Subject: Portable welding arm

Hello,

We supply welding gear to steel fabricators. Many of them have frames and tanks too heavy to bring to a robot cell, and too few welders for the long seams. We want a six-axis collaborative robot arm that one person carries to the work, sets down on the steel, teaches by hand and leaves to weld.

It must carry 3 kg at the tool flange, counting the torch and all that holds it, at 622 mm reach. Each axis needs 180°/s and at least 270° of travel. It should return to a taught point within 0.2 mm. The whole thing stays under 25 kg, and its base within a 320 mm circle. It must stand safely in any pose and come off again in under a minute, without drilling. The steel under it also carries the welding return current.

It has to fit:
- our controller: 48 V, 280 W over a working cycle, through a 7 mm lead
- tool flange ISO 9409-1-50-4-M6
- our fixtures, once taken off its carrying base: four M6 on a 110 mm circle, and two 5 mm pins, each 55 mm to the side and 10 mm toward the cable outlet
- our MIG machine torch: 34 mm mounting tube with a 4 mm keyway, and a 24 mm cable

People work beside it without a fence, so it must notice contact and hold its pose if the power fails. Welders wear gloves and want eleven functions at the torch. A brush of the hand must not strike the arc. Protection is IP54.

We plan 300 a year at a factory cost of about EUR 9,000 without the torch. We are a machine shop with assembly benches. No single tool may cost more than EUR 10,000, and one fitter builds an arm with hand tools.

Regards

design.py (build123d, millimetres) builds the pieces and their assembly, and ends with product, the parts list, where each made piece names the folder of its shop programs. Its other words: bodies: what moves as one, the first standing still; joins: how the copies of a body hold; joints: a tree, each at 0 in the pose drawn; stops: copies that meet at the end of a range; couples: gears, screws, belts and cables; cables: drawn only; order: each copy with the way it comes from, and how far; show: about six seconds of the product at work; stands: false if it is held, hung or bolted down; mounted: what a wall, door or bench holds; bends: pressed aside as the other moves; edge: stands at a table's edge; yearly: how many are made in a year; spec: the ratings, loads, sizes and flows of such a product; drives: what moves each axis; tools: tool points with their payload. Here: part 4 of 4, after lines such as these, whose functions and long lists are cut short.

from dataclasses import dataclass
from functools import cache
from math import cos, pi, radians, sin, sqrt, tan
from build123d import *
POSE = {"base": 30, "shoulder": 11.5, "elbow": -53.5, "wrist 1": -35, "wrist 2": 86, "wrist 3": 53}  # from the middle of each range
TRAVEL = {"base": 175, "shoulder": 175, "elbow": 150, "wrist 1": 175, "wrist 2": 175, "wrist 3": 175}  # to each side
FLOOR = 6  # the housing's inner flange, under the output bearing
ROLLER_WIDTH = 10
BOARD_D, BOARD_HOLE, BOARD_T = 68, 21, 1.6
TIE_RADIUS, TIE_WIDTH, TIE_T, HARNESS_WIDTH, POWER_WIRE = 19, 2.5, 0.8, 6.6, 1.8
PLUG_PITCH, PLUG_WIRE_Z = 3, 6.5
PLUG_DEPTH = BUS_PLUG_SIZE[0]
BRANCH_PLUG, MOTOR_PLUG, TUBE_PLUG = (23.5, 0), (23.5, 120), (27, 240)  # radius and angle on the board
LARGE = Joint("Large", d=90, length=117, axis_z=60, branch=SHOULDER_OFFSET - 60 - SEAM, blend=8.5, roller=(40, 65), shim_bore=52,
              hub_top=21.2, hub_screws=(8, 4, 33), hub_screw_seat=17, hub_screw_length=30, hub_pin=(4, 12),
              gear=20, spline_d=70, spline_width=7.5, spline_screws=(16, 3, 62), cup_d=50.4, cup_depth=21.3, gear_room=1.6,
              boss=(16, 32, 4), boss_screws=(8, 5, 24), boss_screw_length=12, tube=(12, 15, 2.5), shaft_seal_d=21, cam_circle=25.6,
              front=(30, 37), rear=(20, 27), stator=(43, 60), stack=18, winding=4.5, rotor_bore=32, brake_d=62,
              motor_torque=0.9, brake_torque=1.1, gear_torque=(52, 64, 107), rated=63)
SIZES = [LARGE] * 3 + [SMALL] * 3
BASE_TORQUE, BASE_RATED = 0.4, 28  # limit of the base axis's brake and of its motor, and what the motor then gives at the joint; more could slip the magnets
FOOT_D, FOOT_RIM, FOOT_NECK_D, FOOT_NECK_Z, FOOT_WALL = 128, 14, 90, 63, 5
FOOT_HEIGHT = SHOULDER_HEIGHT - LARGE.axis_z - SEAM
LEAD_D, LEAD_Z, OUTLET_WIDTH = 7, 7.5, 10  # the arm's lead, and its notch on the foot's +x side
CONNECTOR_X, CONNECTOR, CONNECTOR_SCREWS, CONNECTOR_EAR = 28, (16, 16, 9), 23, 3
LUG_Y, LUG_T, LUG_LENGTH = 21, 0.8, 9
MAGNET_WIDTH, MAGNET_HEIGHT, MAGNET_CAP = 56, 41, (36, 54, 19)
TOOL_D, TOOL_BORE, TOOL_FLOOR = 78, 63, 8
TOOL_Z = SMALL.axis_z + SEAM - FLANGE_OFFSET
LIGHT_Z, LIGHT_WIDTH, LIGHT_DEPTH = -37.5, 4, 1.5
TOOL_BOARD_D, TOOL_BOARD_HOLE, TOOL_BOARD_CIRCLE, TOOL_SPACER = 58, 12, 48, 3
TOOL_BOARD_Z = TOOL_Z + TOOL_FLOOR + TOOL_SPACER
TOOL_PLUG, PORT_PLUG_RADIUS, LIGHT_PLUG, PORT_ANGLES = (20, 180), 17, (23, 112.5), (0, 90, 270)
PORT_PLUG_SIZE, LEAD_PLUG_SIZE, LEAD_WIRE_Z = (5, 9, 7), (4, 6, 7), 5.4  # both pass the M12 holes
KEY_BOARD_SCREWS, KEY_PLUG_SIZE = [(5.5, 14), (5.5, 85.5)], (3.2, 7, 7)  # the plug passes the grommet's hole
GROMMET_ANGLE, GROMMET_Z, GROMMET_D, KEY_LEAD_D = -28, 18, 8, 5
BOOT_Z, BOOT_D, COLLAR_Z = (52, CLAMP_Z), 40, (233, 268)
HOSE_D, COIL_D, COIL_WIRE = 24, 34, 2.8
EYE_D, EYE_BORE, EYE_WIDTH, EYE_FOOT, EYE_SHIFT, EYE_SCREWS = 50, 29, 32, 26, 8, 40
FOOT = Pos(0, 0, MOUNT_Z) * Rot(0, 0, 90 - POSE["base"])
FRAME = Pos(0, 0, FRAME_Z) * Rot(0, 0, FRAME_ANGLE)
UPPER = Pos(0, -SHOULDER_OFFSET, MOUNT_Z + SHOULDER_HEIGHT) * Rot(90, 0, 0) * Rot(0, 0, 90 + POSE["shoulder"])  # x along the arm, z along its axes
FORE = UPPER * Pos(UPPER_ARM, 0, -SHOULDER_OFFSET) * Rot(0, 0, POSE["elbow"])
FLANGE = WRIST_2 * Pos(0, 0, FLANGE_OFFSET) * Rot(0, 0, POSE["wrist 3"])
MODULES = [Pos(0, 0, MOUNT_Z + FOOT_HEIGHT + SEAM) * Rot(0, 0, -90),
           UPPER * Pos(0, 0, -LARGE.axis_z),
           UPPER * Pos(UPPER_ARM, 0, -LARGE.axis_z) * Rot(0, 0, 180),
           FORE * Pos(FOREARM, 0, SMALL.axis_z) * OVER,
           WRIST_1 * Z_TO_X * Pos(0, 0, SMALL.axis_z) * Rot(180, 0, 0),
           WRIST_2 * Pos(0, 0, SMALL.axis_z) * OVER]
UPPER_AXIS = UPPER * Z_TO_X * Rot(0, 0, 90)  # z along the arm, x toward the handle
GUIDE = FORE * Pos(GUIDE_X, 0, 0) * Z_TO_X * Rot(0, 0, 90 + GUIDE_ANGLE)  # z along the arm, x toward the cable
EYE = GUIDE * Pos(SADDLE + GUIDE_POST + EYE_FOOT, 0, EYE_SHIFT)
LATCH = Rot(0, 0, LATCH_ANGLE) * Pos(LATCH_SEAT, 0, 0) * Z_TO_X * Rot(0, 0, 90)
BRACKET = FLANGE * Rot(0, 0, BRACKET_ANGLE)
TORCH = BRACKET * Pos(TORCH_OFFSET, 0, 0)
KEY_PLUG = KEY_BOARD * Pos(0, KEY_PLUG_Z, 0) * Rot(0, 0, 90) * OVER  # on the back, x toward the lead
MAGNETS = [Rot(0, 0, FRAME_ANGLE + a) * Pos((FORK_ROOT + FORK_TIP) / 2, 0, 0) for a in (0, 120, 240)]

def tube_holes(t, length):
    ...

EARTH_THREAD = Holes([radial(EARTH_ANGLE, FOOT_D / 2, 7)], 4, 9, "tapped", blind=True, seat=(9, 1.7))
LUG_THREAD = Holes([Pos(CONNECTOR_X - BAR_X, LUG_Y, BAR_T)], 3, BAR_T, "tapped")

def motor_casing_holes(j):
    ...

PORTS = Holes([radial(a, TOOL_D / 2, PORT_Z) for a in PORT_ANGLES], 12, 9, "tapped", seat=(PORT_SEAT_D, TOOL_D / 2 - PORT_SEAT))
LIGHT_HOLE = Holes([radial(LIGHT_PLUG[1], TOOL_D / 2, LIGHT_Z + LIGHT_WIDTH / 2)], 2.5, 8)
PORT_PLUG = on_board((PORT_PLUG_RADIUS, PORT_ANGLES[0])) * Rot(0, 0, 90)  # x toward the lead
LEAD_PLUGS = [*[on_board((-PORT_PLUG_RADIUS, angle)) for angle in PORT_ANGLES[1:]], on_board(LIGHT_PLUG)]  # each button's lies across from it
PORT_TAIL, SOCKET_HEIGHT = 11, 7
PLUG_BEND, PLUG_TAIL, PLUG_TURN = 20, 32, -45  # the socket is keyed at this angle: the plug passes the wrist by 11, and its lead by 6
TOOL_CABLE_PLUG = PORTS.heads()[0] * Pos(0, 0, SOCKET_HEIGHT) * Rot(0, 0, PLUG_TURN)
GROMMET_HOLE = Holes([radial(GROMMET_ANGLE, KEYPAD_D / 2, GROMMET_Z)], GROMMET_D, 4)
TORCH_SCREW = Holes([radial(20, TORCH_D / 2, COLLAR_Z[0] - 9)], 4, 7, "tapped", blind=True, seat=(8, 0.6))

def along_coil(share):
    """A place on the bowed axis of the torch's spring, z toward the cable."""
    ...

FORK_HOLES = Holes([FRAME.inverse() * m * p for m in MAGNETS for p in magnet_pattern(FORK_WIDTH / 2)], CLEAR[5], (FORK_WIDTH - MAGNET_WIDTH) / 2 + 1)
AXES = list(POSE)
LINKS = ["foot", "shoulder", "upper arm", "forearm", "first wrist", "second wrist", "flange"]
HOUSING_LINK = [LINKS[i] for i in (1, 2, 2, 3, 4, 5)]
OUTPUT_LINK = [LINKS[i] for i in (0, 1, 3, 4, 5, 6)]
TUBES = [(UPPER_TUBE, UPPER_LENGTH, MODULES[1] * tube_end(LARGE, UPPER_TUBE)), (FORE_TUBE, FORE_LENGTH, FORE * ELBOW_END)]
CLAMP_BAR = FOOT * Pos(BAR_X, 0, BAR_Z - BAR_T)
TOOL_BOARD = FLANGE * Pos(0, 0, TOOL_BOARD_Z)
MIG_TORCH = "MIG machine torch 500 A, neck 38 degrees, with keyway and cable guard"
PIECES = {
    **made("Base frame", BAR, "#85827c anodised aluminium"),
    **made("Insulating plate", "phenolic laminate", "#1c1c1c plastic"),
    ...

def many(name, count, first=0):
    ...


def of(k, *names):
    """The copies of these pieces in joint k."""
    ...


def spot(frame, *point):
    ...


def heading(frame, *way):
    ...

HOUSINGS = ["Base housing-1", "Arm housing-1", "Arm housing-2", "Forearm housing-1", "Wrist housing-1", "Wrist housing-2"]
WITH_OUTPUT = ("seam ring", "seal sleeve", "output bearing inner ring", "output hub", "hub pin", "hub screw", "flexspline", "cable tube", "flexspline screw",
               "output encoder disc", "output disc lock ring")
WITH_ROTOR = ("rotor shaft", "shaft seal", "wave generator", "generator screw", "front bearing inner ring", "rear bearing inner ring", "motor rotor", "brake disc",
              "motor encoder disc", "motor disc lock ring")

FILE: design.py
WITH_HOUSING = ("lip seal", "output bearing outer ring", "O-ring", "gear case", "case screw", "circular spline", "bearing plate", "spline screw",
                "front bearing outer ring", "rear bearing outer ring", "motor casing", "casing screw", "motor stator", "motor windings", "wave spring", "brake body",
                "brake armature", "brake screw", "Lead bush", "Board standoff", "Drive board", "Motor encoder reader", "Output encoder reader", "Bus connector", "Motor connector",
                "Cable support", "Board screw", "Harness tie", "cap gasket", "cap", "cap ring", "cap screw", "case pin", "spline pin", "casing pin", "lock ring",
                "bearing shim", "brake pin", "Board pin", "Support sleeve")
SWITCHES = many("Key switch", 10) + ["Arc key switch-1"]
KEY_CAPS = many("Key cap", 8) + ["Arc key cap-1", "Halt key cap-1", "Guide key cap-1", "Status lamp-1"]
TOOL_CONNECTORS = ["Bus connector-13", "Port connector-1", *many("Lead connector", 3)]
TORCH_PARTS = [f"{name}-1" for name, piece in PIECES.items() if piece.get("bought") == MIG_TORCH]

BODIES = {link: [] for link in LINKS}
BODIES["foot"] += ["Foot-1", "Adapter-1", "Base frame-1"]
BODIES["upper arm"] += ["Upper arm tube-1", *many("Upper arm O-ring", 2), "Seam band-1", "Handle-1", *many("Upper arm screw", 16), *many("Handle clamp", 2), *many("Handle clamp cap", 2),
                        *many("Handle clamp screw", 4), *many("Handle screw", 2)]
BODIES["forearm"] += ["Elbow bend-1", "Forearm tube-1", *many("Forearm O-ring", 2), *many("Forearm screw", 12), "Guide strap-1", "Strap latch-1", "Strap latch hook-1", *many("Latch screw", 3),
                      *many("Strap liner", 2), "Guide post-1", *many("Post screw", 2), "Guide eye-1", "Guide eye cap-1", *many("Eye screw", 2)]
BODIES["flange"] += ["Tool housing-1", "Light ring-1", *many("Tool board spacer", 4), "Tool board-1", *TOOL_CONNECTORS, *many("Tool board screw", 4), "Tool socket-1",
                     "Flange O-ring-1", "Cable tie-1", "Light lead sleeve-1",
                     "Tool plug-1", *many("Teach button", 2), "Tool flange-1", *many("Flange screw", 8), "Flange pin-1", "Keypad body-1", "Grommet-1", "Keypad board-1",
                     *SWITCHES, "Key mat-1", *KEY_CAPS, "Keypad connector-1", *many("Keypad board screw", 2), "Bracket pin-1", "Saddle pin-1", "Torch pin-1",
                     "Board carrier-1", "Keypad lid-1", "Torch bracket-1", *many("Bracket screw", 4), "Torch saddle-1", *many("Saddle screw", 2),
                     "Torch clamp-1", *many("Torch clamp screw", 4), *TORCH_PARTS, "Torch collar screw-1"]
JOINS = [*[[pin, "Adapter-1", "press"] for pin in many("Foot pin", 3)], ["Flange pin-1", "Keypad body-1", "press"], ["Seam band-1", "Upper arm tube-1", "press"],
         ["Light lead sleeve-1", "Tool housing-1", "glue"], *[[plug, "Tool board-1", "solder"] for plug in TOOL_CONNECTORS],
         *[[part, "Keypad board-1", "solder"] for part in (*SWITCHES, "Keypad connector-1")], ["Key mat-1", "Keypad body-1", "glue"], *[[cap, "Key mat-1", "glue"] for cap in KEY_CAPS],
         ["Bracket pin-1", "Torch bracket-1", "press"], ["Saddle pin-1", "Torch bracket-1", "press"], ["Torch pin-1", "Torch saddle-1", "press"],
         *[["Upper arm tube-1", link, "glue"] for link in HOUSINGS[1:3]], *[["Forearm tube-1", link, "glue"] for link in ("Elbow bend-1", HOUSINGS[3])],
         *[[seal, link, "press"] for seal, link in zip(many("Upper arm O-ring", 2) + many("Forearm O-ring", 2), (*HOUSINGS[1:3], "Elbow bend-1", HOUSINGS[3]))],  # stretched on, like the band
         *[[liner, "Guide strap-1", "glue"] for liner in many("Strap liner", 2)],
         *[[liner, "Forearm tube-1", "clamp"] for liner in many("Strap liner", 2)],  # the toggle latch draws the strap shut on them
         *[[clamp, "Upper arm tube-1", "clamp"] for clamp in many("Handle clamp", 2)],
         ["Torch clamp-1", "Torch body-1", "clamp"]]
JOINTS, COUPLES, DRIVES = [], [], []
for k, (axis, j, module) in enumerate(zip(AXES, SIZES, MODULES)):
    BODIES[HOUSING_LINK[k]] += [HOUSINGS[k], *of(k, *WITH_HOUSING)]
    BODIES[OUTPUT_LINK[k]] += of(k, *WITH_OUTPUT)
    BODIES[f"{axis} rotor"] = of(k, *WITH_ROTOR)
    line = {"at": spot(module, 0, 0, FLOOR + ROLLER_WIDTH / 2), "axis": heading(module, 0, 0, 1 if k < 3 else -1)}
    JOINTS += [{"name": axis, "type": "hinge", "on": LINKS[k], "moves": LINKS[k + 1], **line, "range": [-TRAVEL[axis] - POSE[axis], TRAVEL[axis] - POSE[axis]]},
               {"name": f"{axis} rotor", "type": "hinge", "on": HOUSING_LINK[k], "moves": f"{axis} rotor", **line}]
    COUPLES.append({"follows": f"{axis} rotor", "drive": axis, "ratio": 100 if k < 2 else -100, "between": of(k, "wave generator", "flexspline"), "unit": True})
    DRIVES.append({"joint": axis, "by": of(k, "motor stator", "motor rotor"), "rated": j.rated if k else BASE_RATED,
                   "peak": j.gear_torque[2] if k else BASE_RATED, "speed": 180, "brake": True})
    JOINS += [[*of(k, "lip seal"), HOUSINGS[k], "press"], [*of(k, "front bearing outer ring", "bearing plate"), "press"],
              [*of(k, "front bearing inner ring", "rotor shaft"), "press"], [*of(k, "rear bearing inner ring", "rotor shaft"), "press"],
              [*of(k, "Lead bush", "motor casing"), "press"], [*of(k, "motor stator", "motor casing"), "glue"], [*of(k, "motor rotor", "rotor shaft"), "glue"],
              [*of(k, "brake pin", "motor casing"), "press"], *[[pin, *of(k, "brake body"), "press"] for pin in of(k, "Board pin")],
              *[[sleeve, *of(k, "Cable support"), "press"] for sleeve in of(k, "Support sleeve")],
              [*of(k, "case pin"), HOUSINGS[k], "press"], [*of(k, "spline pin", "gear case"), "press"], [*of(k, "casing pin", "bearing plate"), "press"],
              [*of(k, "shaft seal", "wave generator"), "press"], *[[pin, *of(k, "output hub"), "press"] for pin in of(k, "hub pin")],
              *[[part, *of(k, "Drive board"), "solder"] for part in of(k, "Motor encoder reader", "Output encoder reader", "Bus connector", "Motor connector")]]
for n, magnet in enumerate(MAGNETS, 1):
    BODIES[f"magnet lever {n}"] = [f"Magnet turning disc-{n}", f"Magnet lever-{n}"]
    JOINTS.append({"name": f"magnet switch {n}", "type": "hinge", "on": "foot", "moves": f"magnet lever {n}", "at": spot(magnet, 0, 0, MAGNET_HEIGHT), "axis": [0, 0, 1], "range": [0, 180]})


def put(names, frame, way=(0, 0, 1), travel=130):
    return {"put": [names] if isinstance(names, str) else names, "from": heading(frame, *way), "travel": travel}


def screwed(names, frame, places, travel=30):
    """One step for each screw, along its own axis."""
    return [put(name, frame * p, travel=travel) for name, p in zip(names, places)]


def group(name, steps, frame, way=(0, 0, 1), travel=130):
    return [{"group": name, "steps": steps}, put(f"@{name}", frame, way, travel)]


BACK = (0, 0, -1)


def joint_steps(k):
    """Everything of joint k goes in, and is screwed, from the cap end. The cap is listed here, but goes on once the harness is plugged"""
    m, axis = MODULES[k], AXES[k]
    each = lambda *names: [put(of(k, name), m) for name in names]
    return [put(of(k, "output bearing inner ring", "output bearing outer ring"), m),
            *group(f"{axis} hub set", [{"put": of(k, "output hub")}, put(of(k, "hub pin"), m, BACK)], m),
            *each("hub screw", "O-ring", "bearing shim"), *group(f"{axis} case set", [{"put": of(k, "gear case")}, *each("spline pin")], m),
            *each("case screw", "flexspline", "cable tube", "flexspline screw", "circular spline"),
            *group(f"{axis} rotor set", [{"put": of(k, "bearing plate")}, *each("casing pin"), put(of(k, "front bearing inner ring", "front bearing outer ring"), m, BACK),
                                         put(of(k, "lock ring"), m, BACK), *each("rotor shaft", "motor rotor"), put(of(k, "rear bearing inner ring", "rear bearing outer ring"), m),
                                         *[put(of(k, name), m, BACK) for name in ("wave generator", "shaft seal", "generator screw")]], m),
            *each("spline screw"),
            *group(f"{axis} stator set", [{"put": of(k, "motor casing")}, put(of(k, "motor stator", "motor windings"), m, BACK),
                                          *screwed(of(k, "Lead bush"), m, motor_casing_holes(SIZES[k])[2].places), *each("brake pin")], m),
            *each("casing screw", "wave spring"), *group(f"{axis} brake set", [{"put": of(k, "brake body", "brake armature", "brake disc")}, *each("Board pin")], m),
            *each("brake screw", "motor encoder disc", "motor disc lock ring", "Board standoff"),
            *group(f"{axis} board set", [{"put": of(k, "Drive board")}, put(of(k, "Motor encoder reader"), m, BACK),
                                         put(of(k, "Output encoder reader", "Bus connector", "Motor connector"), m)], m),
            *each("output encoder disc", "output disc lock ring"), *group(f"{axis} support set", [{"put": of(k, "Cable support")}, put(of(k, "Support sleeve"), m, BACK)], m),
            *each("Board screw"), {"put": of(k, "Harness tie"), "in_place": "tied"}, *each("cap gasket", "cap", "cap ring", "cap screw")]


def housing_set(k):
    return [{"put": [HOUSINGS[k]]}, put(of(k, "case pin"), MODULES[k], BACK), put(of(k, "lip seal"), MODULES[k])]


def seam_steps(k, way):
    return [put(of(k, name), MODULES[k], way) for name in ("seal sleeve", "seam ring")]


def tube_screw_steps(name, t, length, frame, end):
    count = t.screws[0]
    return screwed(many(name, count, end * count), frame, tube_holes(t, length).places[end * count:])


ALONG = (1, 0, 0)
ORDER = [{"put": ["Base frame-1"]},
         *[put([f"Magnet {part}-{n}" for part in ("body", "fixed disc", "turning disc", "cover", "lever")], magnet, ALONG) for n, magnet in enumerate(MAGNETS, 1)],
         *screwed(many("Magnet screw", 12), FRAME, FORK_HOLES.places),
         put("Insulating plate-1", FOOT), put("Adapter-1", FOOT), *[put(many(name, 4), FOOT) for name in ("Insulating bush", "Adapter washer", "Adapter screw")],
         put(many("Foot pin", 3), FOOT),
         *group("foot set", [{"put": ["Cable clamp bar-1"]}, put("Base connector-1", FOOT), put(many("Connector screw", 2), FOOT), put("Earth lug-1", FOOT), put("Earth lug screw-1", FOOT),
                             put("Foot-1", FOOT), put("Outlet grommet-1", FOOT, BACK), put(many("Clamp bar screw", 2), FOOT, BACK),
                             *screwed(["Earth screw-1"], FOOT, EARTH_THREAD.places)], FOOT),
         put(many("Foot bolt", 4), FOOT)]
for k in (0, 1):
    ORDER += [*seam_steps(k, (0, 0, 1)), *group(f"{AXES[k]} housing set", housing_set(k), MODULES[k]), *joint_steps(k)]
ORDER += [put("Upper arm O-ring-1", UPPER, ALONG), put("Upper arm tube-1", UPPER, ALONG), *tube_screw_steps("Upper arm screw", *TUBES[0], 0),
          *group("elbow housing set", [*housing_set(2), put("Upper arm O-ring-2", UPPER, (-1, 0, 0))], UPPER, ALONG), *tube_screw_steps("Upper arm screw", *TUBES[0], 1),
          {"put": ["Seam band-1"], "in_place": "opened"},
          *seam_steps(2, BACK), put("Elbow bend-1", MODULES[2], BACK), *joint_steps(2),
          put("Forearm O-ring-1", FORE, ALONG), put("Forearm tube-1", FORE, ALONG), *tube_screw_steps("Forearm screw", *TUBES[1], 0),
          *group("cable guide", [{"put": ["Guide strap-1"]}, put("Guide post-1", GUIDE, ALONG), put("Post screw-1", GUIDE, (-1, 0, 0), 26),
                                 put("Strap liner-1", GUIDE, BACK, 20), put("Strap liner-2", GUIDE, travel=20),
                                 put("Guide eye-1", GUIDE, ALONG), put("Post screw-2", GUIDE, ALONG),
                                 put(["Strap latch-1", "Strap latch hook-1"], GUIDE * LATCH), put(many("Latch screw", 3), GUIDE * LATCH)], FORE, ALONG),
          *group("wrist 1 housing set", [*housing_set(3), put("Forearm O-ring-2", FORE, (-1, 0, 0))], FORE, ALONG), *tube_screw_steps("Forearm screw", *TUBES[1], 1)]
for k in (3, 4):
    ORDER += [*seam_steps(k, BACK), *group(f"{AXES[k + 1]} housing set", housing_set(k + 1), MODULES[k], BACK, 20), *joint_steps(k)]
ORDER += [*seam_steps(5, BACK), put("Tool housing-1", FLANGE), *joint_steps(5),
          *screwed(["Light lead sleeve-1"], FLANGE, LIGHT_HOLE.places), {"put": ["Light ring-1"], "in_place": "opened"}, put(many("Tool board spacer", 4), FLANGE),
          *group("tool board set", [{"put": ["Tool board-1"]}, put(TOOL_CONNECTORS, FLANGE)], FLANGE), put(many("Tool board screw", 4), FLANGE),
          *screwed(["Tool socket-1", *many("Teach button", 2)], FLANGE, PORTS.places),
          *group("flange set", [{"put": ["Tool flange-1"]}, put("Flange O-ring-1", FLANGE, BACK)], FLANGE), put(many("Flange screw", 8), FLANGE),
          *group("keypad set", [{"put": ["Keypad body-1"]}, put("Flange pin-1", FLANGE, BACK)], FLANGE),
          *screwed(["Grommet-1"], FLANGE, GROMMET_HOLE.places), {"put": ["Cable tie-1"], "in_place": "tied"},
          {"put": ["Key mat-1"], "path": [[14 * c for c in heading(FLANGE, -1, 0, 0)], [110 * c for c in heading(FLANGE, 0, 0, 1)]]}, put(KEY_CAPS, FLANGE, ALONG, 20),
          *group("keypad board set", [{"put": ["Keypad board-1"]}, put(SWITCHES, FLANGE, ALONG), put("Keypad connector-1", FLANGE * KEY_PLUG),
                                      put("Board carrier-1", FLANGE, (-1, 0, 0)), put(many("Keypad board screw", 2), FLANGE, ALONG)], FLANGE),
          put("Keypad lid-1", FLANGE),
          *group("bracket set", [{"put": ["Torch bracket-1"]}, put(["Bracket pin-1", "Saddle pin-1"], BRACKET, BACK), put("Torch saddle-1", BRACKET, BACK),
                                 put(many("Saddle screw", 2), BRACKET, BACK), put("Torch pin-1", BRACKET, ALONG)], FLANGE),
          put(many("Bracket screw", 4), FLANGE, travel=150), put("Tool plug-1", FLANGE * TOOL_CABLE_PLUG, travel=20),
          put(TORCH_PARTS, BRACKET, ALONG), *screwed(["Torch collar screw-1"], TORCH, TORCH_SCREW.places),
          put("Torch clamp-1", BRACKET, ALONG), put(many("Torch clamp screw", 4), BRACKET, ALONG),
          put("Guide eye cap-1", GUIDE, ALONG, 40), put(many("Eye screw", 2), GUIDE, ALONG, 40),
          *group("handle set", [{"put": ["Handle-1"]}, put(many("Handle clamp", 2), UPPER_AXIS, (-1, 0, 0)), put(many("Handle screw", 2), UPPER_AXIS, (-1, 0, 0))], UPPER_AXIS, ALONG),
          put(many("Handle clamp cap", 2), UPPER_AXIS, (-1, 0, 0), 70), put(many("Handle clamp screw", 4), UPPER_AXIS, ALONG)]

# ================================================================ cables
# Motor rail, 48 V: from the controller, whose dump resistor holds it under 52 V, by the arm's lead, then red and black 1 mm2 PTFE wires from drive board to drive board.
# Control rail, 48 V, 2 A, fused at 3 A in the controller: the orange wire. It alone feeds the brake coils and the tool board.
# Each drive board makes its 12 V and 3.3 V from either rail, through two diodes, and measures both rails.
# Stop button: on the controller's button box, two channels, stop category 1. The arc ends, the motors brake at peak torque, the base's at its limit, and the boards close the brakes;
# 0.5 s after the button a timed safety relay opens both rails, whatever the drives have done. No motor can feed the control rail, so no brake can stay open.
# If the supply fails, each board drops its brake at once, and lives on what its motor feeds back until the brake grips.
# Every motor lets go when its brake closes on a turning arm: both together could overload the gear, and in the base slip the magnets.
# CAN bus: a twisted pair beside the rails, drawn as one yellow wire
# The wires go through the cable tubes with bare crimped contacts, which then latch in their plugs; a power contact doesn't fit a signal pole.
# Motors: three phase leads each, from the stator to the motor connector and bridge of their drive board; 6.5 A rated and 11 A peak in a large joint.
# Brakes: two leads each, to the same connector; 48 V, 0.125 A, switched by a FET with its own gate driver. A 30 V clamp empties the coil fast.
# Encoders: the three readers of a joint sit on its drive board. All are absolute, so the motor takes the load before its brake opens.
# Earth: the lead's sixth core, from the base connector to the lug in the foot. The insulating plate keeps welding current out of it.
# 24 V rail, 1.5 A, behind a resettable fuse: from the tool board to the M12 socket, and by the keypad's lead, with RS485, to the keypad board.
# Teaching buttons and light ring: plugged into the tool board, by a two-core lead each.
# Welding current, wire and gas: by the torch's cable alone, insulated from the arm.
MOTOR_RAIL = (-1.05, POWER_WIRE, "red plastic")  # place across the harness, diameter, colour
HARNESS = ((-2.6, 1.1, "#e07820 plastic"), MOTOR_RAIL, (0.85, POWER_WIRE, "black plastic"), (2.55, 1.4, "#d8c030 plastic"))


def way(link, frame, point, direction):
    return [link, spot(frame, *point), heading(frame, *direction)]


def backward(route):
    return [[link, point, [-c for c in direction]] for link, point, direction in reversed(route)]


def branch_route(k, y):
    """From the branch connector, down beside the motor, into the branch."""
    j = SIZES[k]
    mouth, side, z = BRANCH_PLUG[0] + PLUG_DEPTH / 2, j.casing_d / 2 + 4, j.board_top + PLUG_WIRE_Z
    return [way(HOUSING_LINK[k], MODULES[k], *p) for p in (((mouth, y, z), ALONG), ((side, y, z - side + mouth), BACK), ((side, y, j.axis_z + 11.8), BACK),
                                                           ((side + 6, y, j.axis_z + 5.8), ALONG), ((j.branch + 4, y, j.axis_z), ALONG))]


def hollow_route(k, lane, far):
    """From the tube connector, over the cable support and down the cable tube, twisting toward the lanes of the frame far."""
    j, frame, link = SIZES[k], MODULES[k] * Rot(0, 0, TUBE_PLUG[1]), HOUSING_LINK[k]
    near_side, far_side = Vector(heading(frame, 0, 1, 0)), Vector(heading(far, 0, 1, 0))
    turn = 1 if near_side.dot(far_side) > 0 else -1
    y, over = turn * lane, j.board_top + PLUG_WIRE_Z
    halfway = Vector(spot(frame, 0, 0, j.plate_z)) + (near_side * turn + far_side).normalized() * lane
    return [way(link, frame, (TUBE_PLUG[0] - PLUG_DEPTH / 2, y, over), (-1, 0, 0)), way(link, frame, (5, y, over), (-1, 0, 0)),
            way(link, frame, (-0.6, y, over - 5.6), BACK), [link, list(halfway), heading(frame, *BACK)]]


def harness(lane):
    """One wire's seven runs, from the foot to the tool board."""
    y, tool_wire = lane, TOOL_BOARD_Z + BOARD_T + PLUG_WIRE_Z
    return [hollow_route(0, lane, FOOT) + [way("foot", FOOT, (0, y, FOOT_HEIGHT), BACK), way("foot", FOOT, (0, y, LEAD_Z + 30), BACK), way("foot", FOOT, (CONNECTOR_X - CONNECTOR[0] / 2, y, LEAD_Z), ALONG)],
            branch_route(0, lane) + backward(hollow_route(1, lane, MODULES[0])),
            branch_route(1, lane) + backward(branch_route(2, -lane)),
            hollow_route(2, lane, FORE) + [way("forearm", FORE, (0, y, LARGE.branch), BACK), way("forearm", FORE, (0, y, 42), BACK), way("forearm", FORE, (42, y, 2), ALONG)]
            + backward(branch_route(3, lane)),
            hollow_route(3, lane, MODULES[4]) + backward(branch_route(4, lane)),
            hollow_route(4, lane, MODULES[5]) + backward(branch_route(5, lane)),
            hollow_route(5, lane, FLANGE) + [way("flange", FLANGE, (0, y, TOOL_Z), (0, 0, 1)), way("flange", FLANGE, (0, y, tool_wire - 7), (0, 0, 1)),
                                             way("flange", FLANGE, (-7, y, tool_wire), (-1, 0, 0)), way("flange", FLANGE, (PLUG_DEPTH / 2 - TOOL_PLUG[0], y, tool_wire), (-1, 0, 0))]]


def drive_leads(k):
    """Three phase leads from the windings and two from the brake, up through the board's notch."""
    j, frame, link = SIZES[k], MODULES[k] * Rot(0, 0, MOTOR_PLUG[1]), HOUSING_LINK[k]
    mouth, side, z = MOTOR_PLUG[0] + PLUG_DEPTH / 2, j.casing_d / 2 + 3.4, j.board_top + PLUG_WIRE_Z
    leads = []
    for pole, colour in enumerate(("blue", "yellow", "green", "white", "white")):
        y = (pole - 2) * PLUG_PITCH
        if pole < 3:
            window = frame * Rot(0, 0, -6)
            start = [way(link, window, (r, (pole - 1) * 1.6, j.lead_z), ALONG) for r in (j.stator[1] / 2 - 1.8, side - 5)] + [way(link, window, (side, (pole - 1) * 1.6, j.lead_z + 5), (0, 0, 1))]
        else:
            start = [way(link, frame, (sqrt(j.brake_d ** 2 / 4 - y * y), y, j.brake_top - 4), ALONG), way(link, frame, (side, y, j.brake_top + 2), (0, 0, 1))]
        leads.append({"d": 1.4 if pole < 3 else 1, "finish": f"{colour} plastic",
                      "through": start + [way(link, frame, (side, y, z - min(side - mouth, 8)), (0, 0, 1)), way(link, frame, (mouth, y, z), (-1, 0, 0))]})
    return leads


def plugged_lead(d, start, slack, plug, size):
    """A lead in the wrist end or keypad, by a slack loop of (point, direction) to the side of its plug."""
    return {"d": d, "finish": "grey plastic", "through": [way("flange", FLANGE * start, (0, 0, 0), BACK), *[way("flange", FLANGE, *p) for p in slack],
                                                          way("flange", plug, (size[0] / 2, 0, LEAD_WIRE_Z), (-1, 0, 0))]}


WORLD, LIGHT_WAY = Location(), FLANGE * Rot(0, 0, LIGHT_PLUG[1])
PORT_TAILS = [p * Pos(0, 0, -PORT_TAIL) for p in PORTS.heads()]
CABLES = [*[{"d": wire[1], "finish": wire[2], "through": run} for wire in HARNESS for run in harness(wire[0])[:6 if wire is MOTOR_RAIL else 7]],
          *[lead for k in range(6) for lead in drive_leads(k)],
          plugged_lead(2.8, PORT_TAILS[0], [((8, 0, -21), (-1, 0, 0)), ((-1, 9, -20), (0, 1, 0)), ((8, 18, -22), (1, 0, -0.25)), ((17, 9, -26), (0, -1, -0.25))],
                       TOOL_BOARD * PORT_PLUG, PORT_PLUG_SIZE),
          *[plugged_lead(0.9, tail * Pos(0, side / 2, 0), [((x - side * y / 12, y, z), (0, -y, 0))], TOOL_BOARD * plug * Pos(0, side, 0), LEAD_PLUG_SIZE)
            for tail, plug, (x, y, z) in zip(PORT_TAILS[1:], LEAD_PLUGS, ((-6, 6, -22), (4, -6, -24))) for side in (-1, 1)],
          *[{"d": 0.8, "finish": finish, "through": [
              *[way("flange", LIGHT_WAY, (r, side / 2, LIGHT_Z + LIGHT_WIDTH / 2), (-1, 0, 0)) for r in (TOOL_D / 2 - LIGHT_DEPTH, TOOL_BOARD_D / 2 + 2)],
              way("flange", LIGHT_WAY, (TOOL_BOARD_D / 2 - 0.7, side / 2, TOOL_BOARD_Z + BOARD_T - 0.4), (0, 0, 1)),
              way("flange", LIGHT_WAY, (TOOL_BOARD_D / 2 - 0.7, side / 2, TOOL_BOARD_Z + BOARD_T + 2), (0, 0, 1)),
              way("flange", TOOL_BOARD * LEAD_PLUGS[2], (LEAD_PLUG_SIZE[0] / 2, side, LEAD_WIRE_Z), (-1, 0, 0))]} for side, finish in ((-1, "red plastic"), (1, "black plastic"))],
          {"d": KEY_LEAD_D, "finish": "black rubber", "through": [
              way("flange", FLANGE * TOOL_CABLE_PLUG, (PLUG_TAIL, 0, PLUG_BEND), ALONG), way("flange", FLANGE, (50, -55, -42), (-0.7, -0.5, 1)),
              way("flange", FLANGE, (46, -48, -5), (0.1, 0.5, 1)), way("flange", FLANGE * GROMMET_HOLE.places[0], (0, 0, 2), BACK),
              way("flange", FLANGE * GROMMET_HOLE.places[0], (0, 0, -12), BACK)]},
          plugged_lead(2.4, GROMMET_HOLE.places[0] * Pos(0, 0, -12),  # long enough to be plugged outside the keypad
                       [((-4, -8, 14), (-1, 0, 0)), ((-20, -6, 30), (0, 0, 1)), ((-20, -4, 60), (0, 0, 1)), ((-10, -3, 70), ALONG), ((0, -3, 60), BACK), ((0, -3, 30), BACK),
                        ((8, -3, 22), ALONG)], FLANGE * KEY_PLUG, KEY_PLUG_SIZE),
          {"d": 1.6, "finish": "#7fae2a plastic", "through": [way("foot", FOOT, (CONNECTOR_X + CONNECTOR[0] / 2, 5.5, LEAD_Z), ALONG), way("foot", FOOT, (43, 13, LEAD_Z - 1), (0, 1, 0)),
                                                               way("foot", CLAMP_BAR * LUG_THREAD.places[0], (LUG_LENGTH, 0, 1.6), (-1, 0, 0))]},
          {"d": LEAD_D, "finish": "black rubber", "through": [
              way("foot", FOOT, (CONNECTOR_X + CONNECTOR[0] / 2, 0, LEAD_Z), ALONG), way("foot", FOOT, (FOOT_D / 2, 0, LEAD_Z), ALONG),
              way("foot", WORLD, (12, 90, 84), (-1, 0, 0.45)), way("foot", WORLD, (-79, 80, 122), (-1, -0.2, 0.05)), way("foot", WORLD, (-143, 60, 105), (-1, -0.6, -0.6)),
              way("foot", WORLD, (-177, 20, 62), (-0.35, -0.7, -1)), way("foot", WORLD, (-182, -10, -9), (0.05, -0.25, -1)), way("foot", WORLD, (-177, -20, -60), (0.1, -0.2, -1))]},
          {"d": HOSE_D, "finish": "#2c2e2f rubber", "through": [
              way("flange", TORCH, (0, 0, BOOT_Z[0] + 6), BACK), *[way("flange", TORCH * along_coil(s), (0, 0, 0), (0, 0, 1)) for s in (0.3, 1)],
              way("second wrist", WORLD, (170, -158, 705), (-1, 0.6, 0.28)), way("forearm", WORLD, (60, -75, 713), (-1, 0.75, -0.2)),
              way("forearm", EYE, (0, 0, EYE_WIDTH / 2), BACK), way("forearm", EYE, (0, 0, -EYE_WIDTH / 2), BACK),
              way("upper arm", WORLD, (-176, -10, 464), (-0.45, -0.05, -0.9)), way("foot", WORLD, (-251, -40, 303), (-0.4, -0.3, -0.9)),
              way("foot", WORLD, (-300, -130, 96), (0.15, -0.4, -1)),
              way("foot", WORLD, (-200, -172, -60), (0.65, -0.2, -1))]}]

WELD_CYCLE = [((15.5, 7.4, -21.7, 3.4, -10.3, -4.6), 0.6, False),  # over the start of the seam
              ((18.8, 14.5, -50.8, 23.7, -11.6, 1), 0.6, False),  # down, and strike the arc
              ((26.3, 19.1, -51.1, 22, -6.3, -1.2), 0.6, True),  # a straight seam of 360 mm, the torch leaning 30 degrees
              ((33.9, 20.7, -51.8, 23.8, -1.8, -2.2), 0.6, True),
              ((41.2, 19.4, -52.8, 28.9, 1.9, -2.4), 0.6, True),
              ((47.8, 15.1, -53.2, 36.4, 4.7, -2.1), 0.6, True),
              ((44.8, 7.5, -22.2, 13.6, 6.3, -6.6), 0.5, False),  # lift off
              ((-130, -15, -10, 50, 25, -60), 1.6, False),  # hold the torch out for cleaning
              ((0, 0, 0, 0, 0, 0), 1.2, False)]

product = {
    "name": "Six-axis collaborative welding robot arm on a magnetic base",
    "yearly": 300,
    "pieces": PIECES,
    "bodies": BODIES,
    "joins": JOINS,
    "joints": JOINTS,
    "couples": COUPLES,
    "drives": DRIVES,
    "stops": [{"joint": f"magnet switch {n}", "at": at, "between": [f"Magnet turning disc-{n}", f"Magnet cover-{n}"]} for n in (1, 2, 3) for at in (0, 180)],
    "bends": [["Torch cable guard-1", "Wrist housing-1"]],  # the coil spring is pressed aside near the ends of axis 6
    "tools": [{"on": "Tool flange-1", "at": spot(FLANGE, 0, 0, 0), "payload_kg": 3}],  # keypad, bracket and torch are 1.9 kg of these 3, and here come on top
    "cables": CABLES,
    "order": ORDER,
    "stands": False,
    "mounted": many("Magnet body", 3),  # held by their field to the steel that the welder stands on
    "edge": [-1, 0, 150],
    "spec": {"grams": 15000 + 6500,
             "volts": 48, "watts": 280, "ip": 54},
    "show": [{"move": dict(zip(AXES, angles)), "seconds": seconds, "steady": welding} for angles, seconds, welding in WELD_CYCLE],
}
